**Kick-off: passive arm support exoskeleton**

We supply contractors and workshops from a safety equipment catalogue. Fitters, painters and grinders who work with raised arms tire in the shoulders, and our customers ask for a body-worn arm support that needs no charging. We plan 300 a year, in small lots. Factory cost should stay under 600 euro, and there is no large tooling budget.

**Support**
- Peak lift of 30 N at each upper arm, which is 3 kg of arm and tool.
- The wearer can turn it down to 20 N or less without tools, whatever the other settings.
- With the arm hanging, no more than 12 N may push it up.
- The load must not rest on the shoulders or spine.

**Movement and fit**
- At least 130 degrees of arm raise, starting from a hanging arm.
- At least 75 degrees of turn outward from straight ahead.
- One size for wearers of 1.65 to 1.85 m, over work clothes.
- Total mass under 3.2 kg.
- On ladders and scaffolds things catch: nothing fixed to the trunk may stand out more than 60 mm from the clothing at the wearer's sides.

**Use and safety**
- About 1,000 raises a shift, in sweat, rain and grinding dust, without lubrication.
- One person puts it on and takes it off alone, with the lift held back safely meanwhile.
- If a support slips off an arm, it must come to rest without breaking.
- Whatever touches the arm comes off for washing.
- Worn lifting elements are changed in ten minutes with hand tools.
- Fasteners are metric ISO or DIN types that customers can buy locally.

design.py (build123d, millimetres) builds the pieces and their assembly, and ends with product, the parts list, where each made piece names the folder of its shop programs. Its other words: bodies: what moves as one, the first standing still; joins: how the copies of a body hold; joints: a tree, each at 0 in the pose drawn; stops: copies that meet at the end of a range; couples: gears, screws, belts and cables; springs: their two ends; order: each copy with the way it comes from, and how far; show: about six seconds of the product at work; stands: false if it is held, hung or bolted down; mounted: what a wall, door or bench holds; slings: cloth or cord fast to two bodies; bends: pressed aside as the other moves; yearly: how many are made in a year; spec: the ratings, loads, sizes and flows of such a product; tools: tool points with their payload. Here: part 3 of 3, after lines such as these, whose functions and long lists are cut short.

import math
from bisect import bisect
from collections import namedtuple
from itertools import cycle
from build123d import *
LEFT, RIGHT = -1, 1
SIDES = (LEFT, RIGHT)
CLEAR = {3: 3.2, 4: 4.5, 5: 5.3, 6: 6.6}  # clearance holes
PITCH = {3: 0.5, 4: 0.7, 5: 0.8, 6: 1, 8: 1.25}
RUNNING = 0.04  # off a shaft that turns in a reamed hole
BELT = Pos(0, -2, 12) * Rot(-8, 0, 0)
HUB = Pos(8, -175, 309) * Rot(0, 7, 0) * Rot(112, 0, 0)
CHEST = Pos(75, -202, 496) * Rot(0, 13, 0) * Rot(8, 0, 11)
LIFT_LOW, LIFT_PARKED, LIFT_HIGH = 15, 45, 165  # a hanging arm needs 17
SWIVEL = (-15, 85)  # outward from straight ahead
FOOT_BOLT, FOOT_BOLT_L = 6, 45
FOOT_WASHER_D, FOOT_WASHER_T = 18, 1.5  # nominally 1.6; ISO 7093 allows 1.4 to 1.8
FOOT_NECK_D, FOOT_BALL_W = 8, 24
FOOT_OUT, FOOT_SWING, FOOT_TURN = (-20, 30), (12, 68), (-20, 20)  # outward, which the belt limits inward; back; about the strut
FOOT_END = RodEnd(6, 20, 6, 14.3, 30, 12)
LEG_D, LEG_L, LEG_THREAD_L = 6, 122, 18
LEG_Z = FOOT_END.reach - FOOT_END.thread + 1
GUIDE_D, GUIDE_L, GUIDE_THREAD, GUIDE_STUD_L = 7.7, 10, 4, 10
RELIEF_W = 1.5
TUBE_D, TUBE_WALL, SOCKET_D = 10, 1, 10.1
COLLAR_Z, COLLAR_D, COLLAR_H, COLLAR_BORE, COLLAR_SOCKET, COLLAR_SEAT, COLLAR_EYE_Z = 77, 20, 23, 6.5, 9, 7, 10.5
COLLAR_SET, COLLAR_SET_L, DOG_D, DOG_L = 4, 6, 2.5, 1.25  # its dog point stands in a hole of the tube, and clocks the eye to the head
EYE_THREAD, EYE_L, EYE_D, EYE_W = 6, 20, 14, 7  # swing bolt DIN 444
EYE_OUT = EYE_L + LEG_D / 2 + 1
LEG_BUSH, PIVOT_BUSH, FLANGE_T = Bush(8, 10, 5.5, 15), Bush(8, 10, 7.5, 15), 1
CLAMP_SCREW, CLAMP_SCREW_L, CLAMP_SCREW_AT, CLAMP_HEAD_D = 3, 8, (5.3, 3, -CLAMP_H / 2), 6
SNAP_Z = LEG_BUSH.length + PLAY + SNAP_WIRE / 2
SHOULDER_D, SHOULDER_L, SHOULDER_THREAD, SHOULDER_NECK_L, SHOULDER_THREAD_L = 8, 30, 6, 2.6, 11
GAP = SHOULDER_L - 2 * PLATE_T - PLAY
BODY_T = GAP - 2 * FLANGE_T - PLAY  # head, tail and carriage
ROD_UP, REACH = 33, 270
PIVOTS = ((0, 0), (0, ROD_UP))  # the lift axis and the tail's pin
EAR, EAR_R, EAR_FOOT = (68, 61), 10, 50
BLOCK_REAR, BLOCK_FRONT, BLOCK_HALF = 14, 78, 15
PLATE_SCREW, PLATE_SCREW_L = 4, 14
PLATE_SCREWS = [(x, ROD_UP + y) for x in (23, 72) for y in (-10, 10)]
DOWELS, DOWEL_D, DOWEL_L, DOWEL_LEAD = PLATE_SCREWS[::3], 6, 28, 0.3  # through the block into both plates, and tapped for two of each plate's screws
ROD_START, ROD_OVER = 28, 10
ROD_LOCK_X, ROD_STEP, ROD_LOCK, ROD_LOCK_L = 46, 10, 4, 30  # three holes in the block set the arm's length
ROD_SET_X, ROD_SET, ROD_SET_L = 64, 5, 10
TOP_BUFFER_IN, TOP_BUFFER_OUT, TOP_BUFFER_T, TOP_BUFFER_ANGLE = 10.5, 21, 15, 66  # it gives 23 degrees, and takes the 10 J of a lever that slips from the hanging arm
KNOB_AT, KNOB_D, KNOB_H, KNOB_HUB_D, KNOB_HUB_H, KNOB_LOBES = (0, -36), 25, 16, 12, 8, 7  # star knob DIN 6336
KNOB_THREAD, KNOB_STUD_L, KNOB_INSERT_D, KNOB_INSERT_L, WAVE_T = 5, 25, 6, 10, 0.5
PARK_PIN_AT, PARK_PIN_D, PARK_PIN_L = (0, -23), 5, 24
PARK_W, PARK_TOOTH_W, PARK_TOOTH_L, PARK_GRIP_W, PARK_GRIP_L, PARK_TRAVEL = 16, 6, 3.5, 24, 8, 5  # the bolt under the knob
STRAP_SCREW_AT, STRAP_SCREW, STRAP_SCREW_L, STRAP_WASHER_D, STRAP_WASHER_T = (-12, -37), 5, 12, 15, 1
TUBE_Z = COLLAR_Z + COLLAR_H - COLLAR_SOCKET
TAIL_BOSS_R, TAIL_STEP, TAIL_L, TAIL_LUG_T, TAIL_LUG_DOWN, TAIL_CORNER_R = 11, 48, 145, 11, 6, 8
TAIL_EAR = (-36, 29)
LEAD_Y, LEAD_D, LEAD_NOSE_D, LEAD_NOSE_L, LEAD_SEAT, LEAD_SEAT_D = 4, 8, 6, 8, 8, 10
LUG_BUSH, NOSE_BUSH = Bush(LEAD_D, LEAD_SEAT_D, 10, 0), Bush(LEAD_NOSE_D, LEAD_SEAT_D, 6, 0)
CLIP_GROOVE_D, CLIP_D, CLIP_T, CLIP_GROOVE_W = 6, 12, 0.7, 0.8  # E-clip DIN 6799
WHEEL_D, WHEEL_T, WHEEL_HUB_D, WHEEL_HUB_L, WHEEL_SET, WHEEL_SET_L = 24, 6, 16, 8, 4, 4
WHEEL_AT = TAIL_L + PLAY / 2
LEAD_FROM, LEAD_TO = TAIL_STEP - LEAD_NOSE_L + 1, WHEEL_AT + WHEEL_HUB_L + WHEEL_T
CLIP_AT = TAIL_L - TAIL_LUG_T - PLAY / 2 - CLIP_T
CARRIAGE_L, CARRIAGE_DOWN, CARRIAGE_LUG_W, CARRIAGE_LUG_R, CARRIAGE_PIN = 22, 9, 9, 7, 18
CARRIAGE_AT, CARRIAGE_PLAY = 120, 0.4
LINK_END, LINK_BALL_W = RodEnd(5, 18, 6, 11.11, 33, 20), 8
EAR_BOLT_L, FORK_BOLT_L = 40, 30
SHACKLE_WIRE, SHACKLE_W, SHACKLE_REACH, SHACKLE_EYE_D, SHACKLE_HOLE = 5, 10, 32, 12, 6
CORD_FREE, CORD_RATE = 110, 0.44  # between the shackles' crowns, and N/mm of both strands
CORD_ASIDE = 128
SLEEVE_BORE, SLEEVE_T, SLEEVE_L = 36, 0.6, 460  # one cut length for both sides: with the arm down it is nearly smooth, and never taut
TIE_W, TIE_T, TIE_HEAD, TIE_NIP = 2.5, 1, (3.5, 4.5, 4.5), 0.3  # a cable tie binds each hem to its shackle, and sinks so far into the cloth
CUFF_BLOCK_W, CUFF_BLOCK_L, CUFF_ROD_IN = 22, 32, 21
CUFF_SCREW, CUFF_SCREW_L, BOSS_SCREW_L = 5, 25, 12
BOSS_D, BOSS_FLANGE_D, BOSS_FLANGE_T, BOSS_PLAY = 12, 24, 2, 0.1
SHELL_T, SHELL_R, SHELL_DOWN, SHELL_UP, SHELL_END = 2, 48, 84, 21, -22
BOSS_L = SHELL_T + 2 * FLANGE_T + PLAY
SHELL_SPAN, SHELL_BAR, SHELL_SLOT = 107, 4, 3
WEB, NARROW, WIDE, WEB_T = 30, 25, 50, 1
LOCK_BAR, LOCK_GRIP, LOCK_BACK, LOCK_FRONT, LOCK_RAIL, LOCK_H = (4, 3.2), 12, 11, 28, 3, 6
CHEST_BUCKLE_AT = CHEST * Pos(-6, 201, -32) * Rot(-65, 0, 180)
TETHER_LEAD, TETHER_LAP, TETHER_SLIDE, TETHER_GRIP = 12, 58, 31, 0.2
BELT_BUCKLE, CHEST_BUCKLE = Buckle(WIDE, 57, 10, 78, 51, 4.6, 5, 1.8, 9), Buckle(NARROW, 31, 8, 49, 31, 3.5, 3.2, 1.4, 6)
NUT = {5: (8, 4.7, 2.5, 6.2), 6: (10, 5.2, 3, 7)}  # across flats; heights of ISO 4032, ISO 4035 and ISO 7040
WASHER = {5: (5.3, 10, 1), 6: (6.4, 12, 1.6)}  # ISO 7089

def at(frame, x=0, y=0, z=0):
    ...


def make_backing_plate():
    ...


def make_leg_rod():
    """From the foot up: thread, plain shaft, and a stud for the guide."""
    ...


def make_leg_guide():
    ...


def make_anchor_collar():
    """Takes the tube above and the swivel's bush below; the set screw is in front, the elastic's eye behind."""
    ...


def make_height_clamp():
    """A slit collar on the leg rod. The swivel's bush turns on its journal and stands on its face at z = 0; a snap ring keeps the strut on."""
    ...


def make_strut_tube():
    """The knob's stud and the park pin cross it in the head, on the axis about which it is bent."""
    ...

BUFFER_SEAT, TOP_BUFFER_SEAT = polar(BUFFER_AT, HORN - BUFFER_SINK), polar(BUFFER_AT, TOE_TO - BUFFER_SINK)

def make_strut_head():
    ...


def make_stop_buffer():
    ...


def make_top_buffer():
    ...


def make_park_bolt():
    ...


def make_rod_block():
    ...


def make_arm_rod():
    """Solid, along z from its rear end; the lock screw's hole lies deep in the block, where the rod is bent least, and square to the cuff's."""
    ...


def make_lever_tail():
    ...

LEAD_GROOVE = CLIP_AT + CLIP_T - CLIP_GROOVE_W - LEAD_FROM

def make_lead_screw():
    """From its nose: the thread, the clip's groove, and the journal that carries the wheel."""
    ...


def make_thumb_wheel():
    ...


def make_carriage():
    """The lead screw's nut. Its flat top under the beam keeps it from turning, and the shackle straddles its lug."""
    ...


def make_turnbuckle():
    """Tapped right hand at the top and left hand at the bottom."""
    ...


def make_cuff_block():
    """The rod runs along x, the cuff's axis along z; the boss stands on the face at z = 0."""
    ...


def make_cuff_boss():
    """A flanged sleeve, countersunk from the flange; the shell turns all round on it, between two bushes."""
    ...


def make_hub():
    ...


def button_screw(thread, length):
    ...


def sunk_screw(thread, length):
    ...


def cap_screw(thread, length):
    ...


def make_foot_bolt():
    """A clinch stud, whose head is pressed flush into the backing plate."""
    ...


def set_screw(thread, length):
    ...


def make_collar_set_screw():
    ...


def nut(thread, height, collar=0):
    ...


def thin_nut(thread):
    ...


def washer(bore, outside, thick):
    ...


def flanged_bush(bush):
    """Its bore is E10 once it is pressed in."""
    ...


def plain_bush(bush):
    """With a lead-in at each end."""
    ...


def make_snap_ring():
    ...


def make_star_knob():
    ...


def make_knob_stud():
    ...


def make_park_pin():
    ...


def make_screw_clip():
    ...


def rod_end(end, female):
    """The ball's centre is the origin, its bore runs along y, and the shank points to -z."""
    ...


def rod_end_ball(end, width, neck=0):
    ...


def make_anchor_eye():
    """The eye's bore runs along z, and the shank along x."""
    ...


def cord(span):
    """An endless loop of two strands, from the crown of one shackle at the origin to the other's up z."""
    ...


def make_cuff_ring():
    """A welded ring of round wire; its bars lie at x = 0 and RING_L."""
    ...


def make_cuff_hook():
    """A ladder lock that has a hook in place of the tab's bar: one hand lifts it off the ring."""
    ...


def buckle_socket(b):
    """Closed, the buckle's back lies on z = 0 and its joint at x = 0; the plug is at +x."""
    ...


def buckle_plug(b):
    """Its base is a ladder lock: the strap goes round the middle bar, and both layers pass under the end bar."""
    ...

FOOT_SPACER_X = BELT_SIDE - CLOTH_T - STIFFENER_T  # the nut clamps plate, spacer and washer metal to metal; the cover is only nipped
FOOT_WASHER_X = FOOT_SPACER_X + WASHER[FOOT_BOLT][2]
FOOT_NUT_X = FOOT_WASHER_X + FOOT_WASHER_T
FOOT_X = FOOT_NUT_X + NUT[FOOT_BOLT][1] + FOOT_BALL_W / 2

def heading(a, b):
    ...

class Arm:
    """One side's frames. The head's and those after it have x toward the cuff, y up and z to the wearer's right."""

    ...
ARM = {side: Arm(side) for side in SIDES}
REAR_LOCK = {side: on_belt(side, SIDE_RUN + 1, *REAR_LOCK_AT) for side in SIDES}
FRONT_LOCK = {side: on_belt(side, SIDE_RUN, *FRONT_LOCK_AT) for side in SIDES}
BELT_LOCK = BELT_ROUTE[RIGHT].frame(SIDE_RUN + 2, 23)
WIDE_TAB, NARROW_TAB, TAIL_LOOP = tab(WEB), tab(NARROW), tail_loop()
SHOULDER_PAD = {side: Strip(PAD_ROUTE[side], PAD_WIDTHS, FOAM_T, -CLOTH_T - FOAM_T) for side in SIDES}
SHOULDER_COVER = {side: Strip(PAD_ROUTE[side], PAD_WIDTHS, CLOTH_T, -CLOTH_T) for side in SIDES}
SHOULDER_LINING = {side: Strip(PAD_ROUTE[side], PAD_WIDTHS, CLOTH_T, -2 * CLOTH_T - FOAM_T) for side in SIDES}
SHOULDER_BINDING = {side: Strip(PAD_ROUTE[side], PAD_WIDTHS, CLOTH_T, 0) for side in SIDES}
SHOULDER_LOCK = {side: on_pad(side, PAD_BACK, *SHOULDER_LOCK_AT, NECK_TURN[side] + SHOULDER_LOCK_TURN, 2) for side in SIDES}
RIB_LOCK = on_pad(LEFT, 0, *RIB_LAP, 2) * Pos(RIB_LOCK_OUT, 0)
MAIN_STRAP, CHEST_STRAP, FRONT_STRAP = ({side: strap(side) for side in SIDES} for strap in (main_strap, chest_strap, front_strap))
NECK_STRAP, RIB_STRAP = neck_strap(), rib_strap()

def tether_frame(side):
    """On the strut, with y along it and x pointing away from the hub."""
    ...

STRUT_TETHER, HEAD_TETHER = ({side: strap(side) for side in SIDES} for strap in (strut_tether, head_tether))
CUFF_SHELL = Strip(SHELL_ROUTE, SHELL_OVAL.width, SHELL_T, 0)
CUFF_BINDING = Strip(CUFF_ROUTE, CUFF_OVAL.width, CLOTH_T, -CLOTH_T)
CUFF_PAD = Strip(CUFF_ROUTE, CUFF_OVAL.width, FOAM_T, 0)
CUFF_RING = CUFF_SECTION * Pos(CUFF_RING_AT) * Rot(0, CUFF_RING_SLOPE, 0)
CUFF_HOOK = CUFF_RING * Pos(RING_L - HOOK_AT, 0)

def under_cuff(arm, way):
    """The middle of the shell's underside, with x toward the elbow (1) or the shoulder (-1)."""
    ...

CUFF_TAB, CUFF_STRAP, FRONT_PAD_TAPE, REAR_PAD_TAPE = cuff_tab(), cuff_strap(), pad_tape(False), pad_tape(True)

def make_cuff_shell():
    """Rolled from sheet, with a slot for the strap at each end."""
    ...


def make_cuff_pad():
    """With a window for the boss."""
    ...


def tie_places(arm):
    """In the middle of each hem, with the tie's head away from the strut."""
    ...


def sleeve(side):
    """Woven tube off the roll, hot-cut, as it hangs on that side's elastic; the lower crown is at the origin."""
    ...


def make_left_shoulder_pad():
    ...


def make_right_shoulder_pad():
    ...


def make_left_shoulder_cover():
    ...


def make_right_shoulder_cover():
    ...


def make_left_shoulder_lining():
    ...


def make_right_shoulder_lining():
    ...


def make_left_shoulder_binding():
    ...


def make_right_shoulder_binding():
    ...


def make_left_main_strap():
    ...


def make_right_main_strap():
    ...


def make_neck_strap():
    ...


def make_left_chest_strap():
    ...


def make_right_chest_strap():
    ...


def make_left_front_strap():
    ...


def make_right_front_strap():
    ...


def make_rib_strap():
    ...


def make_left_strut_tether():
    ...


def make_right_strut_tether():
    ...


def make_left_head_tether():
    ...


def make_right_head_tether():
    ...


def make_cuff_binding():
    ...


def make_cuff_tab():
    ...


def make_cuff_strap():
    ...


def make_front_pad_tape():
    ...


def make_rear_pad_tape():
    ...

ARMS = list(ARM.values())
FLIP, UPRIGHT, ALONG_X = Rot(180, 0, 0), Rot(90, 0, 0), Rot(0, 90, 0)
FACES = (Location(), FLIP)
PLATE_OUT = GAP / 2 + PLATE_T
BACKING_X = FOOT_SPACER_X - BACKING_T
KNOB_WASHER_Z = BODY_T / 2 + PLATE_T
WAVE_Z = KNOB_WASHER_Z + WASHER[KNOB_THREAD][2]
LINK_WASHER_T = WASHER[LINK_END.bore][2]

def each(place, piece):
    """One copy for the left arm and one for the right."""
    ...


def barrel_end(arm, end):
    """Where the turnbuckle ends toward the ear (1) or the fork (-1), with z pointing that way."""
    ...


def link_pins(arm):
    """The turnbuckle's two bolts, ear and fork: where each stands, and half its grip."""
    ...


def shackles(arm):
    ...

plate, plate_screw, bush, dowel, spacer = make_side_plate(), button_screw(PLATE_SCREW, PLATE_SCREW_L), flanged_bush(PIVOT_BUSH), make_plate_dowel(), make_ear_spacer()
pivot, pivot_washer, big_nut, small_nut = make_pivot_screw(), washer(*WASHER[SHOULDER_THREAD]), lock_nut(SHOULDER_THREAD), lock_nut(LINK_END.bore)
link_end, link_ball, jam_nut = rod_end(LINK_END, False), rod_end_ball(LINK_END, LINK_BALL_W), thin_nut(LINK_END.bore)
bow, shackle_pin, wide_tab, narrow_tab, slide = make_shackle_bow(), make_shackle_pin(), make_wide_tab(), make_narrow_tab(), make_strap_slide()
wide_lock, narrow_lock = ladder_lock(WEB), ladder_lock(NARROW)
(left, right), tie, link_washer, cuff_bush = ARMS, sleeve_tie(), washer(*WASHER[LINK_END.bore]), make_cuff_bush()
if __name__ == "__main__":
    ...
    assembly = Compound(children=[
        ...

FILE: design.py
        *[lock[side] * WIDE_TAB.place * wide_tab for side in SIDES for lock in (REAR_LOCK, FRONT_LOCK)],  # Wide tab
        *[lock[side] * wide_lock for side in SIDES for lock in (REAR_LOCK, FRONT_LOCK)],  # Wide lock

        HUB * make_hub(),  # Hub-1
        SHOULDER_PAD[LEFT].place * make_left_shoulder_pad(),  # Left shoulder pad-1
        SHOULDER_PAD[RIGHT].place * make_right_shoulder_pad(),  # Right shoulder pad-1
        SHOULDER_COVER[LEFT].place * make_left_shoulder_cover(),  # Left shoulder cover-1
        SHOULDER_COVER[RIGHT].place * make_right_shoulder_cover(),  # Right shoulder cover-1
        SHOULDER_LINING[LEFT].place * make_left_shoulder_lining(),  # Left shoulder lining-1
        SHOULDER_LINING[RIGHT].place * make_right_shoulder_lining(),  # Right shoulder lining-1
        SHOULDER_BINDING[LEFT].place * make_left_shoulder_binding(),  # Left shoulder binding-1
        SHOULDER_BINDING[RIGHT].place * make_right_shoulder_binding(),  # Right shoulder binding-1
        MAIN_STRAP[LEFT].place * make_left_main_strap(),  # Left main strap-1
        MAIN_STRAP[RIGHT].place * make_right_main_strap(),  # Right main strap-1
        NECK_STRAP.place * make_neck_strap(),  # Neck strap-1
        CHEST_STRAP[LEFT].place * make_left_chest_strap(),  # Left chest strap-1
        CHEST_STRAP[RIGHT].place * make_right_chest_strap(),  # Right chest strap-1
        CHEST_BUCKLE_AT * buckle_socket(CHEST_BUCKLE),  # Chest buckle socket-1
        CHEST_BUCKLE_AT * buckle_plug(CHEST_BUCKLE),  # Chest buckle plug-1
        FRONT_STRAP[LEFT].place * make_left_front_strap(),  # Left front strap-1
        FRONT_STRAP[RIGHT].place * make_right_front_strap(),  # Right front strap-1
        RIB_STRAP.place * make_rib_strap(),  # Rib strap-1
        STRUT_TETHER[LEFT].place * make_left_strut_tether(),  # Left strut tether-1
        STRUT_TETHER[RIGHT].place * make_right_strut_tether(),  # Right strut tether-1
        *[tether_frame(side) * Pos(-TETHER_SLIDE, 0) * slide for side in SIDES],  # Strap slide
        HEAD_TETHER[LEFT].place * make_left_head_tether(),  # Left head tether-1
        HEAD_TETHER[RIGHT].place * make_right_head_tether(),  # Right head tether-1
        *[lock * NARROW_TAB.place * narrow_tab for lock in (*SHOULDER_LOCK.values(), RIB_LOCK)],  # Narrow tab
        *[lock * narrow_lock for lock in (*SHOULDER_LOCK.values(), RIB_LOCK)],  # Narrow lock

        *each(lambda a: a.bolt * Pos(0, 0, BACKING_X) * Rot(0, 0, 90), make_backing_plate()),  # Backing plate
        *each(lambda a: a.bolt * Pos(0, 0, BACKING_X), make_foot_bolt()),  # Foot bolt
        *each(lambda a: a.bolt * Pos(0, 0, FOOT_SPACER_X), pivot_washer),  # Foot spacer
        *each(lambda a: a.bolt * Pos(0, 0, FOOT_WASHER_X), washer(WASHER[FOOT_BOLT][0], FOOT_WASHER_D, FOOT_WASHER_T)),  # Foot washer
        *each(lambda a: a.bolt * Pos(0, 0, FOOT_NUT_X), nut(FOOT_BOLT, NUT[FOOT_BOLT][1])),  # Foot nut
        *each(lambda a: a.bolt * Pos(0, 0, FOOT_X) * UPRIGHT, rod_end_ball(FOOT_END, FOOT_BALL_W, FOOT_NECK_D)),  # Foot ball
        *each(lambda a: a.bolt * Pos(0, 0, FOOT_X + FOOT_BALL_W / 2), big_nut),  # Foot lock nut
        *each(lambda a: a.leg * FLIP * Rot(0, 0, 90), rod_end(FOOT_END, True)),  # Foot eye
        *each(lambda a: a.leg * Pos(0, 0, FOOT_END.reach), thin_nut(LEG_D)),  # Leg nut
        *each(lambda a: a.leg * Pos(0, 0, LEG_Z), make_leg_rod()),  # Leg rod
        *each(lambda a: a.leg * Pos(0, 0, LEG_Z + LEG_L), make_leg_guide()),  # Leg guide
        *each(lambda a: a.clamp, make_height_clamp()),  # Height clamp
        *each(lambda a: a.clamp * Pos(CLAMP_SCREW_AT) * Rot(-90, 0, 0), cap_screw(CLAMP_SCREW, CLAMP_SCREW_L)),  # Clamp screw
        *each(lambda a: a.clamp * Pos(0, 0, SNAP_Z), make_snap_ring()),  # Snap ring

        *each(lambda a: a.strut * Pos(0, 0, COLLAR_Z), make_anchor_collar()),  # Anchor collar
        *each(lambda a: a.strut * Pos(0, 0, COLLAR_Z) * FLIP, flanged_bush(LEG_BUSH)),  # Leg bush
        *each(lambda a: a.strut * Pos(TUBE_D / 2 + COLLAR_SET_L - DOG_L, 0, TUBE_Z + COLLAR_SOCKET / 2) * ALONG_X, make_collar_set_screw()),  # Collar set screw
        *each(lambda a: a.eye, make_anchor_eye()),  # Anchor eye
        *each(lambda a: a.eye * Pos(EYE_OUT - COLLAR_D / 2, 0) * ALONG_X * FLIP, thin_nut(EYE_THREAD)),  # Eye nut
        *each(lambda a: a.strut * Pos(0, 0, TUBE_Z), make_strut_tube()),  # Strut tube
        *each(lambda a: a.head, make_strut_head()),  # Strut head
        *each(lambda a: a.head * Pos(BUFFER_SEAT), make_stop_buffer()),  # Stop buffer
        *[place * face * Pos(0, 0, BODY_T / 2) * bush for a in ARMS for place in (a.head, a.tail) for face in FACES],  # Pivot bush
        *each(lambda a: a.head * Pos(*PARK_PIN_AT) * a.outward(-BODY_T / 2), make_park_pin()),  # Park pin
        *each(lambda a: a.head * a.outward(BODY_T / 2), make_park_bolt()),  # Park bolt
        *each(lambda a: a.head * Pos(*KNOB_AT) * a.outward(KNOB_WASHER_Z), link_washer),  # Knob washer
        *each(lambda a: a.head * Pos(*KNOB_AT) * a.outward(WAVE_Z), washer(*WASHER[KNOB_THREAD][:2], WAVE_T)),  # Wave washer
        *each(lambda a: a.head * Pos(*KNOB_AT) * a.outward(WAVE_Z + WAVE_T), make_star_knob()),  # Star knob
        *each(lambda a: a.head * Pos(*KNOB_AT) * a.outward(WAVE_Z + WAVE_T), make_knob_stud()),  # Knob stud
        *each(lambda a: a.head * Pos(*STRAP_SCREW_AT) * a.inward(BODY_T / 2 + WEB_T), washer(CLEAR[STRAP_SCREW], STRAP_WASHER_D, STRAP_WASHER_T)),  # Strap washer
        *each(lambda a: a.head * Pos(*STRAP_SCREW_AT) * a.inward(BODY_T / 2 + WEB_T + STRAP_WASHER_T), button_screw(STRAP_SCREW, STRAP_SCREW_L)),  # Strap screw

        *each(lambda a: a.lever, make_rod_block()),  # Rod block
        *each(lambda a: a.lever * Pos(0, 0, -TOP_BUFFER_T / 2), make_top_buffer()),  # Top buffer
        *[a.lever * Pos(*spot, -DOWEL_L / 2) * dowel for a in ARMS for spot in DOWELS],  # Plate dowel
        *[a.lever * Pos(0, 0, z) * plate for a in ARMS for z in (GAP / 2, -PLATE_OUT)],  # Side plate
        *[a.lever * Pos(*spot) * face * Pos(0, 0, PLATE_OUT) * plate_screw for a in ARMS for face in FACES for spot in PLATE_SCREWS],  # Plate screw
        *[a.lever * Pos(*spot) * a.outward(PLATE_OUT - SHOULDER_L) * pivot for a in ARMS for spot in PIVOTS],  # Pivot screw
        *[a.lever * Pos(*spot) * a.inward(SHOULDER_L - PLATE_OUT) * pivot_washer for a in ARMS for spot in PIVOTS],  # Pivot washer
        *[a.lever * Pos(*spot) * a.inward(SHOULDER_L - PLATE_OUT + WASHER[SHOULDER_THREAD][2]) * big_nut for a in ARMS for spot in PIVOTS],  # Pivot nut
        *each(lambda a: a.lever * Pos(ROD_START, ROD_UP) * ALONG_X, make_arm_rod()),  # Arm rod
        *each(lambda a: a.lever * Pos(ROD_LOCK_X, ROD_UP - BLOCK_HALF) * UPRIGHT, button_screw(ROD_LOCK, ROD_LOCK_L)),  # Rod lock screw
        *each(lambda a: a.lever * Pos(ROD_SET_X, ROD_UP - TUBE_D / 2 - ROD_SET_L) * UPRIGHT, set_screw(ROD_SET, ROD_SET_L)),  # Rod set screw
        *each(lambda a: a.tail, make_lever_tail()),  # Lever tail
        *each(lambda a: barrel_end(a, -1) * FLIP, make_turnbuckle()),  # Turnbuckle
        *each(lambda a: a.link * Pos(0, 0, a.link_l), link_end),  # Ear eye
        *each(lambda a: a.link * Pos(0, 0, a.link_l), link_ball),  # Ear ball
        *each(lambda a: barrel_end(a, 1), jam_nut),  # Ear jam nut
        *each(lambda a: a.link * FLIP, link_end),  # Fork eye
        *each(lambda a: a.link * FLIP, link_ball),  # Fork ball
        *each(lambda a: barrel_end(a, -1), jam_nut),  # Fork jam nut
        *[a.lever * Pos(*EAR) * face * Pos(0, 0, LINK_BALL_W / 2) * spacer for a in ARMS for face in FACES],  # Ear spacer
        *[place * face(grip) * link_washer for a in ARMS for place, grip in link_pins(a) for face in (a.outward, a.inward)],  # Link washer
        *each(lambda a: a.lever * Pos(*EAR) * a.outward(PLATE_OUT + LINK_WASHER_T), button_screw(LINK_END.bore, EAR_BOLT_L)),  # Ear bolt
        *each(lambda a: a.tail * Pos(*TAIL_EAR) * a.outward(BODY_T / 2 + LINK_WASHER_T), button_screw(LINK_END.bore, FORK_BOLT_L)),  # Fork bolt
        *[place * a.inward(grip + LINK_WASHER_T) * small_nut for a in ARMS for place, grip in link_pins(a)],  # Link nut

        *each(lambda a: a.screw * Pos(0, 0, TAIL_STEP - NOSE_BUSH.length), plain_bush(NOSE_BUSH)),  # Nose bush
        *each(lambda a: a.screw * Pos(0, 0, TAIL_L - TAIL_LUG_T), plain_bush(LUG_BUSH)),  # Lug bush
        *each(lambda a: a.screw * Pos(0, 0, LEAD_FROM), make_lead_screw()),  # Lead screw
        *each(lambda a: a.screw * Pos(0, 0, CLIP_AT), make_screw_clip()),  # Screw clip
        *each(lambda a: a.screw * Pos(0, 0, WHEEL_AT), make_thumb_wheel()),  # Thumb wheel
        *each(lambda a: a.screw * Pos((LEAD_D - RUNNING) / 2 + WHEEL_SET_L, 0, WHEEL_AT + WHEEL_HUB_L / 2) * ALONG_X, set_screw(WHEEL_SET, WHEEL_SET_L)),  # Wheel set screw
        *each(lambda a: a.carriage, make_carriage()),  # Carriage
        *[place * bow for a in ARMS for place in shackles(a)],  # Shackle bow
        *[place * shackle_pin for a in ARMS for place in shackles(a)],  # Shackle pin
        left.cord * cord(left.span),  # Left elastic-1
        right.cord * cord(right.span),  # Right elastic-1
        left.cord * sleeve(LEFT),  # Left sleeve-1
        right.cord * sleeve(RIGHT),  # Right sleeve-1
        *[place * tie for a in ARMS for place in tie_places(a)],  # Sleeve tie

        *each(lambda a: a.block, make_cuff_block()),  # Cuff block
        *each(lambda a: a.block * Pos(0, 0, CUFF_BLOCK_L), button_screw(CUFF_SCREW, CUFF_SCREW_L)),  # Cuff screw
        *each(lambda a: a.block * FLIP, make_cuff_boss()),  # Cuff boss

        *each(lambda a: a.block * FLIP * Pos(0, 0, BOSS_L + BOSS_FLANGE_T), sunk_screw(CUFF_SCREW, BOSS_SCREW_L)),  # Boss screw
        *[a.block * Pos(0, 0, -BOSS_L / 2) * face * Pos(0, 0, -FLANGE_T - SHELL_T / 2) * cuff_bush for a in ARMS for face in (FLIP, Location())],  # Cuff bush
        *each(lambda a: a.cuff * CUFF_SHELL.place, make_cuff_shell()),  # Cuff shell
        *each(lambda a: a.cuff * CUFF_BINDING.place, make_cuff_binding()),  # Cuff binding
        *each(lambda a: a.cuff * CUFF_PAD.place, make_cuff_pad()),  # Cuff pad
        *each(lambda a: under_cuff(a, 1) * FRONT_PAD_TAPE.place, make_front_pad_tape()),  # Front pad tape
        *each(lambda a: under_cuff(a, -1) * REAR_PAD_TAPE.place, make_rear_pad_tape()),  # Rear pad tape
        *each(lambda a: a.cuff * CUFF_STRAP.place, make_cuff_strap()),  # Cuff strap
        *each(lambda a: a.cuff * CUFF_TAB.place, make_cuff_tab()),  # Cuff tab
        *each(lambda a: a.cuff * CUFF_RING * Pos(0, 0, WEB_T + LOCK_BAR[1] / 2), make_cuff_ring()),  # Cuff ring
        *each(lambda a: a.cuff * CUFF_HOOK, make_cuff_hook()),  # Cuff hook
    ])


# ---------------------------------------------------------------- product

def spot(frame, x=0, y=0, z=0):
    return [round(c, 3) for c in at(frame, x, y, z)]


def way(frame, x=0, y=0, z=1):
    return [round(c, 6) for c in (at(frame, x, y, z) - frame.position).normalized()]


def copies(side, *names, each=1):
    """That side's copies of pieces that both sides have; the left ones are counted first."""
    return [f"{name}-{k + 1 + each * (side == RIGHT)}" for name in names for k in range(each)]


def copy(side, name):
    return copies(side, name)[0]


def handed(side, name, k=1):
    return f"{ARM[side].name.title()} {name}-{k}"


def thread(male, d, start, end, **more):
    return {"male": male, "d": d, "pitch": PITCH[d], "from": list(start), "to": list(end), **more}


def made(material, finish, *names, **more):
    return {name: {"folder": name.lower().replace(" ", "_"), "material": material, "finish": finish, **more} for name in names}


def both(*names):
    return [f"{hand} {name}" for name in names for hand in ("Left", "Right")]


def standard(name, *pieces):
    return {piece: {"bought": name, "finish": "stainless steel"} for piece in pieces}


def bought(name, material, finish, grams, **more):
    return {"bought": name, "material": material, "finish": finish, "grams": grams, **more}


ALUMINIUM, HARD_ALUMINIUM, SHEET = "aluminium 6061-T6", "aluminium 7075-T6", "aluminium 5052-H32"
STAINLESS, ALLOY, ACETAL = "stainless steel 304", "alloy steel 42CrMo4", "acetal (POM)"
BRIGHT, COATED, PLASTIC, WEBBING, CLOTH, GATHERED = "stainless steel", "#1c1c1e paint", "#1a1a1a plastic", "#141414 fabric", "#242427 fabric", "#2e2c35 fabric"
FOOT_JOINT = "rod end M6, female, right-hand, bore 6, necked ball 24 wide, 30 degrees"
LINK_JOINT = {hand: f"rod end ISO 12240-4 K, male {hand}-hand thread M5" for hand in ("right", "left")}
LINK_THREAD = ((0, 0, -LINK_END.reach), (0, 0, LINK_END.thread - LINK_END.reach))
SHACKLE, SHACKLE_THREAD = "long D shackle 5 mm with screw pin, stainless, 1.5 kN", ((0, 0, -SHACKLE_W / 2), (0, 0, -SHACKLE_W / 2 - SHACKLE_WIRE))
ELASTIC = f"elastic loop of solid latex cord 8 mm, endless, {CORD_FREE} long, {CORD_RATE} N/mm, for 300% of stretch"
SLEEVING = f"tubular woven nylon chafe sleeving, {SLEEVE_BORE} bore, {SLEEVE_T} wall, sold by the metre, cut to {SLEEVE_L}"
KNOB, CUFF_CATCH = f"star knob 25, M5x{KNOB_STUD_L} stud, DIN 6336", "hook buckle with ring for 25 mm webbing, acetal and steel, black"
BUSH_PLASTIC = "filled pa6 with solid lubricant"

PIECES = {
    **made("fabric", CLOTH, *both("belt cover", "belt lining", "shoulder cover", "shoulder lining")),
    **made("fabric", WEBBING, *both("belt binding", "shoulder binding", "waist strap", "main strap", "chest strap", "front strap", "strut tether", "head tether"),
           "Back strap", "Belt tab", "Keeper", "Waist patch", "Tail loop", "Wide tab", "Narrow tab", "Neck strap", "Rib strap", "Cuff strap", "Cuff tab", "Cuff binding",
           "Front pad tape", "Rear pad tape"),
    **made("foam", CLOTH, *both("belt pad", "shoulder pad"), "Cuff pad"),
    **made("ABS", PLASTIC, *both("belt stiffener"), flexible=True),
    **made(ACETAL, "#2c2c2c plastic", "Hub"),
    **made(ACETAL, PLASTIC, "Leg guide", "Carriage", "Cuff bush"),
    **made("rubber", "black rubber", "Stop buffer", "Top buffer"),
    **made(SHEET, "aluminium", "Backing plate"),
    **made(SHEET, "#101010 paint", "Cuff shell"),
    **made(ALUMINIUM, COATED, "Strut head", "Rod block", "Side plate", "Lever tail", "Cuff block", "Park bolt"),
    **made(ALUMINIUM, "aluminium", "Turnbuckle", "Thumb wheel", "Ear spacer", "Cuff boss"),
    **made(ALLOY, "zinc steel", "Leg rod"),
    **made(HARD_ALUMINIUM, "aluminium", "Height clamp", "Anchor collar", "Strut tube", "Arm rod", "Plate dowel"),
    **made(STAINLESS, BRIGHT, "Lead screw"),
    **standard(f"STUD M{FOOT_BOLT}x{FOOT_BOLT_L}", "Foot bolt"),
    **standard(f"ISO4762 M{CLAMP_SCREW}x{CLAMP_SCREW_L}", "Clamp screw"),
    **standard(f"ISO7380 M{PLATE_SCREW}x{PLATE_SCREW_L}", "Plate screw"),
    **standard(f"ISO7380 M{ROD_LOCK}x{ROD_LOCK_L}", "Rod lock screw"),
    **standard(f"ISO7380 M{LINK_END.bore}x{EAR_BOLT_L}", "Ear bolt"),
    **standard(f"ISO7380 M{LINK_END.bore}x{FORK_BOLT_L}", "Fork bolt"),
    **standard(f"ISO7380 M{STRAP_SCREW}x{STRAP_SCREW_L}", "Strap screw"),
    **standard(f"ISO7380 M{CUFF_SCREW}x{CUFF_SCREW_L}", "Cuff screw"),
    **standard(f"ISO10642 M{CUFF_SCREW}x{BOSS_SCREW_L}", "Boss screw"),
    **standard(f"ISO4026 M{WHEEL_SET}x{WHEEL_SET_L}", "Wheel set screw"),
    **standard(f"ISO4026 M{ROD_SET}x{ROD_SET_L}", "Rod set screw"),
    **standard(f"ISO4032 M{FOOT_BOLT}", "Foot nut"),
    **standard(f"ISO4035 M{LEG_D}", "Leg nut", "Eye nut"),
    **standard(f"ISO4035 M{LINK_END.bore}", "Ear jam nut"),
    **standard(f"ISO7040 M{SHOULDER_THREAD}", "Foot lock nut", "Pivot nut"),
    **standard(f"ISO7040 M{LINK_END.bore}", "Link nut"),
    **standard(f"ISO7089 M{SHOULDER_THREAD}", "Pivot washer", "Foot spacer"),
    **standard(f"ISO7089 M{LINK_END.bore}", "Link washer", "Knob washer"),
    **standard(f"DIN137 M{KNOB_THREAD}", "Wave washer"),
    **standard(f"ISO2338 {PARK_PIN_D}x{PARK_PIN_L}", "Park pin"),
    "Screw clip": {"bought": f"DIN6799 {CLIP_GROOVE_D}", "finish": BRIGHT, "flexible": True},
    "Collar set screw": bought("set screw with dog point ISO 4028, M4 x 6, A2", STAINLESS, BRIGHT, 0.4, threads=[thread(True, COLLAR_SET, (0, 0, 0), (0, 0, DOG_L - COLLAR_SET_L))]),
    "Snap ring": bought("round wire snap ring DIN 7993 A8, on a shaft 8, wire 0.8", "spring steel", "blackened steel", 0.09, flexible=True),
    "Fork jam nut": bought("thin nut M5, left-hand, DIN 439", STAINLESS, BRIGHT, 0.7, threads=[thread(False, LINK_END.bore, (0, 0, 0), (0, 0, NUT[LINK_END.bore][2]), hand="left")]),
    "Foot washer": bought("large or penny washer ISO7093 M6, 18 x 1.6, zinc steel", "steel", "zinc steel", 2.8),
    "Strap washer": bought("large or penny washer ISO7093 M5, 15 x 1, zinc steel", "steel", "zinc steel", 1.2),
    "Pivot screw": bought("shoulder screw 8 x 30, M6, ISO 7379, 12.9", ALLOY, "zinc steel", 19, threads=[thread(True, SHOULDER_THREAD, (0, 0, -SHOULDER_NECK_L), (0, 0, -SHOULDER_THREAD_L))]),
    "Pivot bush": bought("flanged plain bush 8 x 10 x 7.5, flange 15, plastic", BUSH_PLASTIC, PLASTIC, 0.45),
    "Leg bush": bought("flanged plain bush 8 x 10 x 5.5, flange 15, plastic", BUSH_PLASTIC, PLASTIC, 0.37),
    "Lug bush": bought("plain bush 8 x 10 x 10, plastic", BUSH_PLASTIC, PLASTIC, 0.41),
    "Nose bush": bought("plain bush 6 x 10 x 6, sintered bronze", "sintered bronze", "bronze", 2),
    "Foot eye": bought(FOOT_JOINT, "steel", "zinc steel", 19.6, threads=[thread(False, LEG_D, (0, 0, -FOOT_END.reach), (0, 0, FOOT_END.thread - FOOT_END.reach))]),
    "Foot ball": bought(FOOT_JOINT, "bearing steel 100Cr6", "chrome", 6.5),
    "Ear eye": bought(LINK_JOINT["right"], "steel", "zinc steel", 9.2, threads=[thread(True, LINK_END.bore, *LINK_THREAD, hand="right")]),
    "Ear ball": bought(LINK_JOINT["right"], "bearing steel 100Cr6", "chrome", 3.8),
    "Fork eye": bought(LINK_JOINT["left"], "steel", "zinc steel", 9.2, threads=[thread(True, LINK_END.bore, *LINK_THREAD, hand="left")]),
    "Fork ball": bought(LINK_JOINT["left"], "bearing steel 100Cr6", "chrome", 3.8),
    "Anchor eye": bought("swing bolt DIN 444 B M6 x 20, A2", STAINLESS, BRIGHT, 9, threads=[thread(True, EYE_THREAD, (EYE_D / 2 + 1, 0, 0), (EYE_L, 0, 0))]),
    "Star knob": bought(KNOB, "pa6, glass-filled", PLASTIC, 4.5),
    "Knob stud": bought(KNOB, "zinc steel", "zinc steel", 5.3, threads=[thread(True, KNOB_THREAD, (0, 0, 0), (0, 0, -KNOB_STUD_L))]),
    "Shackle bow": bought(SHACKLE, "stainless steel 316", BRIGHT, 16, threads=[thread(False, SHACKLE_WIRE, *SHACKLE_THREAD)]),
    "Shackle pin": bought(SHACKLE, "stainless steel 316", BRIGHT, 5, threads=[thread(True, SHACKLE_WIRE, *SHACKLE_THREAD)]),
    **{name: bought(ELASTIC, "rubber NR", "black rubber", 12) for name in both("elastic")},
    **{name: bought(SLEEVING, "fabric", GATHERED, 17.5) for name in both("sleeve")},
    "Sleeve tie": bought(f"cable tie {TIE_W} x 100, black, 80 N", "PA6", PLASTIC, 0.2, flexible=True),
    "Belt buckle socket": bought("side-release buckle 50 mm, acetal, black", ACETAL, PLASTIC, 12.2),
    "Belt buckle plug": bought("side-release buckle 50 mm, acetal, black", ACETAL, PLASTIC, 10.8),
    "Chest buckle socket": bought("side-release buckle 25 mm, acetal, black", ACETAL, PLASTIC, 3.2),
    "Chest buckle plug": bought("side-release buckle 25 mm, acetal, black", ACETAL, PLASTIC, 2.8),
    "Belt lock": bought("ladder lock buckle for 50 mm webbing, acetal, black", ACETAL, PLASTIC, 7),
    "Wide lock": bought("ladder lock buckle for 30 mm webbing, acetal, black", ACETAL, PLASTIC, 4.5),
    "Narrow lock": bought("ladder lock buckle for 25 mm webbing, acetal, black", ACETAL, PLASTIC, 4),
    "Cuff hook": bought(CUFF_CATCH, ACETAL, PLASTIC, 3.5),
    "Cuff ring": bought(CUFF_CATCH, "steel", "blackened steel", 5),
    "Strap slide": bought("three-bar slide for 30 mm webbing, acetal, black", ACETAL, PLASTIC, 2.2),
}

# Threads between two made pieces
PIECES["Leg rod"]["threads"] = [thread(True, LEG_D, (0, 0, 0), (0, 0, LEG_THREAD_L)), thread(True, GUIDE_THREAD, (0, 0, LEG_L + RELIEF_W), (0, 0, LEG_L + GUIDE_STUD_L))]
PIECES["Leg guide"]["threads"] = [thread(False, GUIDE_THREAD, (0, 0, 0), (0, 0, GUIDE_L))]
PIECES["Lead screw"]["threads"] = [thread(True, LEAD_D, (0, 0, LEAD_NOSE_L), (0, 0, LEAD_GROOVE))]
PIECES["Carriage"]["threads"] = [thread(False, LEAD_D, (-CARRIAGE_L / 2, 0, 0), (CARRIAGE_L / 2, 0, 0))]


def elastic_pack(side):
    return [handed(side, "elastic"), handed(side, "sleeve")]


def giving_way(side):
    """With the arm down the sleeve lies on the head's round saddle and takes the wear: the latex lies inside it, and touches no metal but the shackles.
    The sleeve also brushes past what is beside it and past the tethers. The tail presses nothing aside: as it comes down the elastic shortens and the sleeve bunches up"""
    beside = [*copies(side, "Strut tube", "Strap screw", "Park bolt", "Strap slide", "Strap washer"), *copies(side, "Side plate", each=2), handed(side, "strut tether"), handed(side, "head tether")]
    return ([[soft, hard] for soft in elastic_pack(side) for hard in copies(side, "Strut head", "Lever tail", "Lead screw", "Carriage")]
            + [[handed(side, "sleeve"), other] for other in beside])


def arm_bodies(arm):
    side, bushes = arm.side, copies(arm.side, "Pivot bush", each=4)
    low, high = zip(*(copies(side, name, each=2) for name in ("Shackle bow", "Shackle pin", "Sleeve tie")))
    bodies = {
        "leg": copies(side, "Foot eye", "Leg nut", "Leg rod", "Leg guide", "Height clamp", "Clamp screw", "Snap ring"),
        "strut": copies(side, "Anchor collar", "Leg bush", "Collar set screw", "Anchor eye", "Eye nut", "Strut tube", "Strut head", "Stop buffer", "Park pin", "Knob washer", "Wave washer",
                        "Star knob", "Knob stud", "Strap washer", "Strap screw") + bushes[:2],
        "bolt": copies(side, "Park bolt"),
        "lever": copies(side, "Rod block", "Top buffer", "Arm rod", "Rod lock screw", "Rod set screw", "Lever tail", "Nose bush", "Lug bush", "Turnbuckle", "Ear eye", "Ear ball", "Ear jam nut",
                        "Fork eye", "Fork ball", "Fork jam nut", "Ear bolt", "Fork bolt", "Cuff block", "Cuff screw", "Cuff boss", "Boss screw")
        + copies(side, "Side plate", "Pivot screw", "Pivot washer", "Pivot nut", "Ear spacer", "Link nut", "Plate dowel", each=2) + copies(side, "Link washer", each=4)
        + copies(side, "Plate screw", each=8) + bushes[2:],
        "screw": copies(side, "Lead screw", "Screw clip", "Thumb wheel", "Wheel set screw"),
        "carriage": copies(side, "Carriage"),
        "low shackle": [*low, *elastic_pack(side)],
        "high shackle": list(high),
        "cuff": copies(side, "Cuff shell", "Cuff binding", "Cuff pad", "Front pad tape", "Rear pad tape", "Cuff strap", "Cuff tab", "Cuff ring", "Cuff hook") + copies(side, "Cuff bush", each=2),
    }
    return {f"{arm.name} {name}": members for name, members in bodies.items()}


CARRIAGE_RANGE = [round(CARRIAGE_AT + CARRIAGE_L / 2 - CLIP_AT, 2), CARRIAGE_AT - CARRIAGE_L / 2 - TAIL_STEP]


def angles(arm, **pose):
    """Joint values that put an arm so far back, outward, turned outward and lifted."""
    side, drawn = arm.side, arm.pose
    joints = {"back": ("foot.lean", lambda a: drawn.tilt - a), "outward": ("foot.tilt", lambda a: side * a - drawn.lean), "turned": ("swivel", lambda a: 90 - side * a - drawn.swivel),
              "lifted": ("lift", lambda a: a - drawn.lift), "cuff": ("cuff", lambda a: a - drawn.cuff)}
    return {f"{arm.name} {joints[word][0]}": joints[word][1](angle) for word, angle in pose.items()}


def slack(arm, lifted, carriage=CARRIAGE_AT):
    """Joint values of the two shackles, which follow the elastic."""
    swing = heading(*Arm.pins(lifted, carriage)) - heading(*Arm.pins(arm.pose.lift))
    return {f"{arm.name} low shackle": round(swing, 1), f"{arm.name} high shackle": round(swing - lifted + arm.pose.lift, 1)}


def arm_joints(arm):
    def span(word, ends):
        return sorted(value for end in ends for value in angles(arm, **{word: end}).values())

    def joint(name, kind, base, moves, frame, axis=(0, 0, 1), **more):
        return {"name": f"{arm.name} {name}", "type": kind, "on": base if base == "harness" else f"{arm.name} {base}", "moves": f"{arm.name} {moves}", "at": spot(frame), "axis": way(frame, *axis), **more}

    # The ball's neck limits the foot sideways; its swing and turn and the swivel end at the tethers and the wearer's back, not at stops
    clear = {f"{arm.name} low shackle": round(CORD_ASIDE - heading(*Arm.pins(arm.pose.lift)), 1)}
    foot = {"tilt": span("outward", FOOT_OUT), "lean": span("back", FOOT_SWING), "turn": list(FOOT_TURN)}
    return [
        joint("foot", "ball", "harness", "leg", arm.leg, range=foot, after=angles(arm, back=58, outward=16, lifted=130) | slack(arm, 130), holds_by="hand"),
        joint("swivel", "hinge", "leg", "strut", arm.strut * Pos(0, 0, COLLAR_Z), range=span("turned", SWIVEL), after=angles(arm, back=50, outward=16, lifted=126) | slack(arm, 126), holds_by="hand"),
        joint("lift", "hinge", "strut", "lever", arm.head, range=span("lifted", (LIFT_LOW, LIFT_HIGH)), after=angles(arm, outward=10, turned=60) | clear, holds_by="hand"),
        joint("park", "slide", "strut", "bolt", arm.head * Pos(*PARK_PIN_AT) * arm.outward(BODY_T / 2), (0, 1, 0), range=[0, PARK_TRAVEL],
              after=angles(arm, lifted=LIFT_PARKED - 5) | slack(arm, LIFT_PARKED - 5), holds_by=copies(arm.side, "Knob washer", "Park bolt")),
        joint("cuff", "hinge", "lever", "cuff", arm.lever * Pos(REACH, ROD_UP, -arm.side * CUFF_ROD_IN), holds_by="hand"),
        joint("wheel", "hinge", "lever", "screw", arm.screw * Pos(0, 0, TAIL_L), range=[round(end * 360 / PITCH[LEAD_D]) for end in CARRIAGE_RANGE]),
        joint("carriage", "slide", "lever", "carriage", arm.carriage, (1, 0, 0), range=CARRIAGE_RANGE),
        joint("low shackle", "hinge", "strut", "low shackle", arm.low_shackle, slack=True),
        joint("high shackle", "hinge", "carriage", "high shackle", arm.high_shackle, slack=True),
    ]


def arm_stops(arm):
    side, lift = arm.side, arm.pose.lift
    stops = [("lift", LIFT_LOW - lift, *copies(side, "Rod block", "Stop buffer")), ("lift", LIFT_HIGH - lift, *copies(side, "Top buffer", "Strut head"))]
    stops += [("park", end, *copies(side, "Park bolt", "Park pin")) for end in (0, PARK_TRAVEL)]
    stops += [("carriage", end, *copies(side, "Carriage", name)) for end, name in zip(CARRIAGE_RANGE, ("Screw clip", "Lever tail"))]
    return [{"joint": f"{arm.name} {name}", "at": end, "between": pair} for name, end, *pair in stops]


def side_joins(side):
    def own(name, k=1):
        return handed(side, name, k)

    def one(name):
        return copy(side, name)

    (rear_tab, front_tab), (rear_lock, front_lock) = (copies(side, name, each=2) for name in ("Wide tab", "Wide lock"))
    bushes, bows = copies(side, "Pivot bush", each=4), copies(side, "Shackle bow", each=2)
    sewn = [(own("belt cover"), own(name)) for name in ("belt stiffener", "belt binding")]
    sewn += [(own("belt binding"), piece) for piece in (own("waist strap"), rear_tab, front_tab)]
    sewn += [(own("shoulder cover"), own(name)) for name in ("shoulder binding", "main strap")]
    sewn += [(own("shoulder binding"), piece) for piece in ("Neck strap-1", own("chest strap"), own("front strap"))]
    sewn += [(one("Waist patch"), own(name)) for name in ("belt cover", "waist strap")]
    sewn += [("Neck strap-1", one("Narrow tab")), *[(one("Cuff binding"), tape) for tape in copies(side, "Front pad tape", "Rear pad tape")]]
    # These hang in a sewn loop of webbing. A strap that is woven through a lock, slide, plug or hook, or sewn to itself round a bar of the cuff, is held by that alone
    sewn += [(rear_lock, rear_tab), (front_lock, front_tab), (one("Narrow lock"), one("Narrow tab"))]
    # Foam is also stitched through at the bindings, and the cuff's pad lies on hook-and-loop tape so that it comes off for washing
    laminated = [(own("belt pad"), own(name)) for name in ("belt stiffener", "belt lining")] + [(own("shoulder pad"), own(name)) for name in ("shoulder cover", "shoulder lining")]
    laminated += [(one("Cuff pad"), one("Cuff binding")), (one("Cuff pad"), one("Cuff shell")), (one("Backing plate"), own("belt stiffener"))]
    pressed = [copies(side, "Backing plate", "Foot bolt"), copies(side, "Anchor collar", "Leg bush")]
    pressed += [(one("Strut head"), piece) for piece in bushes[:2] + copies(side, "Stop buffer", "Park pin")]
    pressed += [(one("Rod block"), piece) for piece in copies(side, "Top buffer") + copies(side, "Plate dowel", each=2)]
    pressed += [(one("Lever tail"), piece) for piece in bushes[2:] + copies(side, "Nose bush", "Lug bush")]
    locked = list(zip(copies(side, "Shackle pin", each=2), bows))  # thread locker that a hand tool undoes
    # Each cable tie is ratcheted shut round both legs of a bow, with the sleeve's hem nipped under it
    tied = [(tie, piece) for tie, bow in zip(copies(side, "Sleeve tie", each=2), bows) for piece in (bow, own("sleeve"))]
    kinds = {"sew": sewn, "glue": laminated + locked, "press": pressed, "clamp": [copies(side, "Height clamp", "Leg rod")], "tie": tied}
    return [[*pair, kind] for kind, pairs in kinds.items() for pair in pairs]


# Locks and buckle sockets hang in sewn loops. The hub hangs in the two strut tethers, which are sewn together on its middle; the main straps slide through it
SEAMS = [("Left belt cover-1", "Back strap-1"), ("Left belt cover-1", "Keeper-1"), ("Back strap-1", "Tail loop-1"), ("Right belt cover-1", "Belt tab-1"), ("Belt lock-1", "Belt tab-1"),
         ("Belt buckle socket-1", "Right waist strap-1"), ("Chest buckle socket-1", "Right chest strap-1"), ("Hub-1", "Left strut tether-1"), ("Left strut tether-1", "Right strut tether-1"),
         ("Right front strap-1", "Rib strap-1"), ("Left front strap-1", "Narrow tab-3"), ("Narrow lock-3", "Narrow tab-3")]


def put(pieces, frame=None, axis=(0, 0, 1), travel=40):
    """A step of assembly: the pieces come along one of the frame's axes."""
    return {"put": pieces if isinstance(pieces, list) else [pieces], **({"from": way(frame, *axis), "travel": travel} if frame else {})}


def threaded(*pieces):
    return [{"put": [piece], "in_place": "threaded"} for piece in pieces]


def group(name, steps, *coming):
    return [{"group": name, "steps": steps}, put(f"@{name}", *coming)]


X, Y, Z, BACK, DOWN, UNDER = (1, 0, 0), (0, 1, 0), (0, 0, 1), (-1, 0, 0), (0, -1, 0), (0, 0, -1)


def belt_order(side):
    bolt = ARM[side].bolt
    tabs, locks = (copies(side, name, each=2) for name in ("Wide tab", "Wide lock"))
    steps = [put(handed(side, "belt cover")), put(copy(side, "Waist patch"), bolt), put(handed(side, "belt binding"), bolt, Z, 240), put(handed(side, "belt stiffener"), bolt, UNDER, 240)]
    steps += group(f"{ARM[side].name} foot plate", [put(copy(side, "Backing plate")), put(copy(side, "Foot bolt"), bolt, UNDER, 50)], bolt, UNDER, 50)
    steps += [put(copy(side, name), bolt, Z, 50) for name in ("Foot spacer", "Foot washer", "Foot nut")]
    steps += [put(handed(side, name), bolt, UNDER, 240) for name in ("belt pad", "belt lining")]
    for tab, lock, place in zip(tabs, locks, (REAR_LOCK[side], FRONT_LOCK[side])):
        steps += group(tab.lower(), [put(lock), *threaded(tab)], place)
    return steps


def pad_order(side):
    over = (0, 0.45, 1)
    steps = [put(handed(side, "shoulder lining")), *[put(handed(side, name), CHEST, over, 200) for name in ("shoulder pad", "shoulder cover", "shoulder binding")]]
    tab, lock = copies(side, "Narrow tab", "Narrow lock")
    return steps + group(tab.lower(), [put(lock), *threaded(tab)], SHOULDER_LOCK[side])


def arm_order(arm):
    side, name, out, inner = arm.side, arm.name, (0, 0, arm.side), (0, 0, -arm.side)

    def one(piece):
        return copy(side, piece)

    bushes, plates, screws = copies(side, "Pivot bush", each=4), copies(side, "Side plate", each=2), copies(side, "Plate screw", each=8)
    pivots, washers, nuts, spacers, link_nuts = (copies(side, piece, each=2) for piece in ("Pivot screw", "Pivot washer", "Pivot nut", "Ear spacer", "Link nut"))
    bows, pins, cuff_bushes, dowels = (copies(side, piece, each=2) for piece in ("Shackle bow", "Shackle pin", "Cuff bush", "Plate dowel"))

    def link_order(bolt, k):
        outer_washer, inner_washer = copies(side, "Link washer", each=4)[2 * k:2 * k + 2]
        return [put(outer_washer, arm.lever, out), put(one(bolt), arm.lever, out, 50), put(inner_washer, arm.lever, inner), put(link_nuts[k], arm.lever, inner)]

    def pivot_order(k):
        return [put(pivots[k], arm.lever, out, 50), put(washers[k], arm.lever, inner), put(nuts[k], arm.lever, inner)]

    swivel = [put(one("Height clamp")), put(one("Clamp screw"), arm.clamp, Y), put(one("Leg bush"), arm.clamp), put(one("Snap ring"), arm.clamp)]
    strut = [put(one("Anchor collar")), *group(f"{name} swivel", swivel, arm.strut, UNDER), put(one("Leg rod"), arm.strut, UNDER, 90), put(one("Leg guide"), arm.strut),
             *group(f"{name} eye", [put(one("Anchor eye")), put(one("Eye nut"), arm.strut, X)], arm.strut, BACK),
             put(one("Strut tube"), arm.strut, Z, 90), put(one("Collar set screw"), arm.strut, X), put(one("Leg nut"), arm.strut, UNDER), put(copies(side, "Foot eye", "Foot ball"), arm.strut, UNDER)]
    head = [put(one("Strut head")), put(bushes[0], arm.head), put(bushes[1], arm.head, UNDER), put(one("Stop buffer"), arm.head)]
    park = [put(one(piece), arm.head, out) for piece in ("Park pin", "Park bolt", "Knob washer", "Wave washer")] + [put(copies(side, "Star knob", "Knob stud"), arm.head, out)]
    screw = [put(one("Lead screw")), put(one("Thumb wheel"), arm.screw), put(one("Wheel set screw"), arm.screw, X)]
    tail = [put(one("Lever tail")), put(bushes[2], arm.tail), put(bushes[3], arm.tail, UNDER), put(one("Nose bush"), arm.screw, Z, 110), put(one("Lug bush"), arm.screw),
            put(one("Carriage"), arm.tail, DOWN), *group(f"{name} screw", screw, arm.screw, Z, 120), put(one("Screw clip"), arm.screw, BACK)]
    link = [put(one("Turnbuckle"))]
    for end, axis in (("Ear", Z), ("Fork", UNDER)):
        link += group(f"{name} {end.lower()} end", [put(copies(side, f"{end} eye", f"{end} ball")), put(one(f"{end} jam nut"), arm.link, tuple(-c for c in axis))], arm.link, axis)
    lever = [put(one("Rod block")), put(one("Top buffer"), arm.lever), put(dowels, arm.lever),
             put(one("Arm rod"), arm.lever, X, 70), put(copies(side, "Rod lock screw", "Rod set screw"), arm.lever, DOWN),
             put(plates[0], arm.lever), put(screws[:4], arm.lever), put(plates[1], arm.lever, UNDER), put(screws[4:], arm.lever, UNDER),
             *group(f"{name} tail", tail, arm.lever, BACK), *pivot_order(1), *group(f"{name} link", link, arm.tail, Y),
             *link_order("Fork bolt", 1), put(spacers, arm.lever, Y), *link_order("Ear bolt", 0)]
    cuff = [put(one("Cuff block")), *[put(piece, arm.block, UNDER, 25) for piece in (cuff_bushes[0], one("Cuff shell"), cuff_bushes[1], one("Cuff boss"), one("Boss screw"))]]
    pad = [put(one("Cuff pad")), put(one("Cuff binding"), arm.cuff, X, 180)]
    pack = [put(bows), *threaded(*elastic_pack(side)), *[{"put": [tie], "in_place": "tied"} for tie in copies(side, "Sleeve tie", each=2)]]
    return [*strut, *group(f"{name} head", head, arm.strut, Z, 50), *park, *group(f"{name} lever", lever, arm.lever, Y, 60), *pivot_order(0),
            *group(f"{name} cuff", cuff, arm.lever, X), put(one("Cuff screw"), arm.block), *group(f"{name} cuff pad", pad, arm.cuff, Z, 140),
            put(copies(side, "Cuff ring", "Cuff hook"), arm.cuff * CUFF_RING), *threaded(one("Cuff tab"), one("Cuff strap")), put(copies(side, "Front pad tape", "Rear pad tape"), arm.cuff, UNDER),
            # The sleeve is drawn over the loop and its two bows, and tied on them, on the bench; the pins go in with the lever raised
            *group(f"{name} elastic", pack, arm.low_shackle, Y, 60), put(pins, arm.head, out)]


ORDER = [*belt_order(RIGHT), *group("belt lock", [put("Belt lock-1"), *threaded("Belt tab-1")], BELT_LOCK), *group("left belt", belt_order(LEFT), BELT, Z, 200),
         *threaded("Back strap-1"), put("Keeper-1", BELT, DOWN), {"put": ["Tail loop-1"], "in_place": "wound"},
         *group("belt buckle", [put(["Belt buckle socket-1", "Belt buckle plug-1"]), *threaded("Left waist strap-1", "Right waist strap-1")], BELT, Y),
         *group("harness", [*pad_order(LEFT), put("Neck strap-1", CHEST, DOWN), *group("right pad", pad_order(RIGHT), CHEST, Y),
                            *group("chest buckle", [put(["Chest buckle socket-1", "Chest buckle plug-1"]), *threaded("Left chest strap-1", "Right chest strap-1")], CHEST, Y)], BELT, Z, 200),
         put("Hub-1", HUB), *threaded(*[f"{name}-1" for name in both("main strap", "front strap")]),
         *group("rib lock", [put("Narrow lock-3"), *threaded("Narrow tab-3")], RIB_LOCK), *threaded("Rib strap-1")]
for arm in ARMS:
    ORDER += [*group(f"{arm.name} arm", arm_order(arm), arm.bolt), put(copy(arm.side, "Foot lock nut"), arm.bolt), put(copy(arm.side, "Strap slide"), tether_frame(arm.side)),
              *threaded(handed(arm.side, "strut tether"), handed(arm.side, "head tether")),
              *[put(copy(arm.side, name), arm.head, (0, 0, -arm.side), 20) for name in ("Strap washer", "Strap screw")]]


def stance(seconds, back, outward, turns=0, bolt=0, **pose):
    move = {}
    for arm in ARMS:
        move |= angles(arm, back=arm.pose.tilt + back, outward=arm.side * arm.pose.lean + outward, **pose)
        move |= {f"{arm.name} wheel": 360 * turns, f"{arm.name} park": bolt} | slack(arm, pose["lifted"], CARRIAGE_AT - turns * PITCH[LEAD_D])
    return {"move": move, "seconds": seconds}


SHOW = [stance(1.3, back=-2, outward=9, turned=54, lifted=30, cuff=-50),
        stance(0.5, back=-2, outward=9, bolt=PARK_TRAVEL, turned=48, lifted=LIFT_PARKED, cuff=-25),
        stance(0.4, back=-2, outward=8, turned=44, lifted=40, cuff=-30),
        stance(1.7, back=3, outward=3, turned=26, lifted=150, cuff=15),
        stance(1.2, back=7, outward=9, turned=70, lifted=118, cuff=0),
        stance(1.2, back=0, outward=3, turns=8, turned=34, lifted=85, cuff=-12)]

CORD_NEWTONS, CUFF_NEWTONS = 83, 30  # with the arm level and the carriage out: 8.8 N m; carriage and turnbuckle take it down to 3.7

# The elastics alone give the lift: there is no motor, board, sensor or cable.
product = {
    "name": "Passive arm support exoskeleton",
    "yearly": 300,
    "pieces": PIECES,
    "bodies": {"harness": ["Hub-1"], **arm_bodies(ARM[LEFT]), **arm_bodies(ARM[RIGHT])},
    "joins": [*side_joins(LEFT), *side_joins(RIGHT), *[[*pair, "sew"] for pair in SEAMS]],
    "joints": [joint for arm in ARMS for joint in arm_joints(arm)],
    "stops": [stop for arm in ARMS for stop in arm_stops(arm)],
    "couples": [{"follows": f"{arm.name} carriage", "drive": f"{arm.name} wheel", "ratio": PITCH[LEAD_D] / 360, "between": copies(arm.side, "Carriage", "Lead screw")} for arm in ARMS],
    "springs": [{"copy": handed(arm.side, "elastic"), "from": [f"{arm.name} low shackle", spot(arm.cord)], "to": [f"{arm.name} high shackle", spot(arm.cord, z=arm.span)]} for arm in ARMS],
    "slings": [[handed(arm.side, name), "harness", f"{arm.name} strut"] for arm in ARMS for name in ("strut tether", "head tether")]
    + [[handed(arm.side, "sleeve"), f"{arm.name} low shackle", f"{arm.name} high shackle"] for arm in ARMS],
    "bends": [pair for side in SIDES for pair in giving_way(side)],
    "order": ORDER,
    "show": SHOW,
    "tools": [{"on": copy(arm.side, "Cuff shell"), "at": spot(arm.cuff, 0, SHELL_SPAN / 2, -SHELL_DOWN), "payload_kg": CUFF_NEWTONS / 10} for arm in ARMS],
    "stands": False,
    "mounted": [f"{name}-1" for name in both("belt lining")],
    "spec": {"grams": 2500,
             "loads": [{"on": copy(side, "Cuff shell"), "newtons": CUFF_NEWTONS, "way": [0, 0, -1]} for side in SIDES],
             "work": [{"drive": f"{arm.name} wheel", "by": "finger", "out": f"{arm.name} carriage", "travel": int(CARRIAGE_RANGE[1] - CARRIAGE_RANGE[0]), "newtons": CORD_NEWTONS} for arm in ARMS]},
}
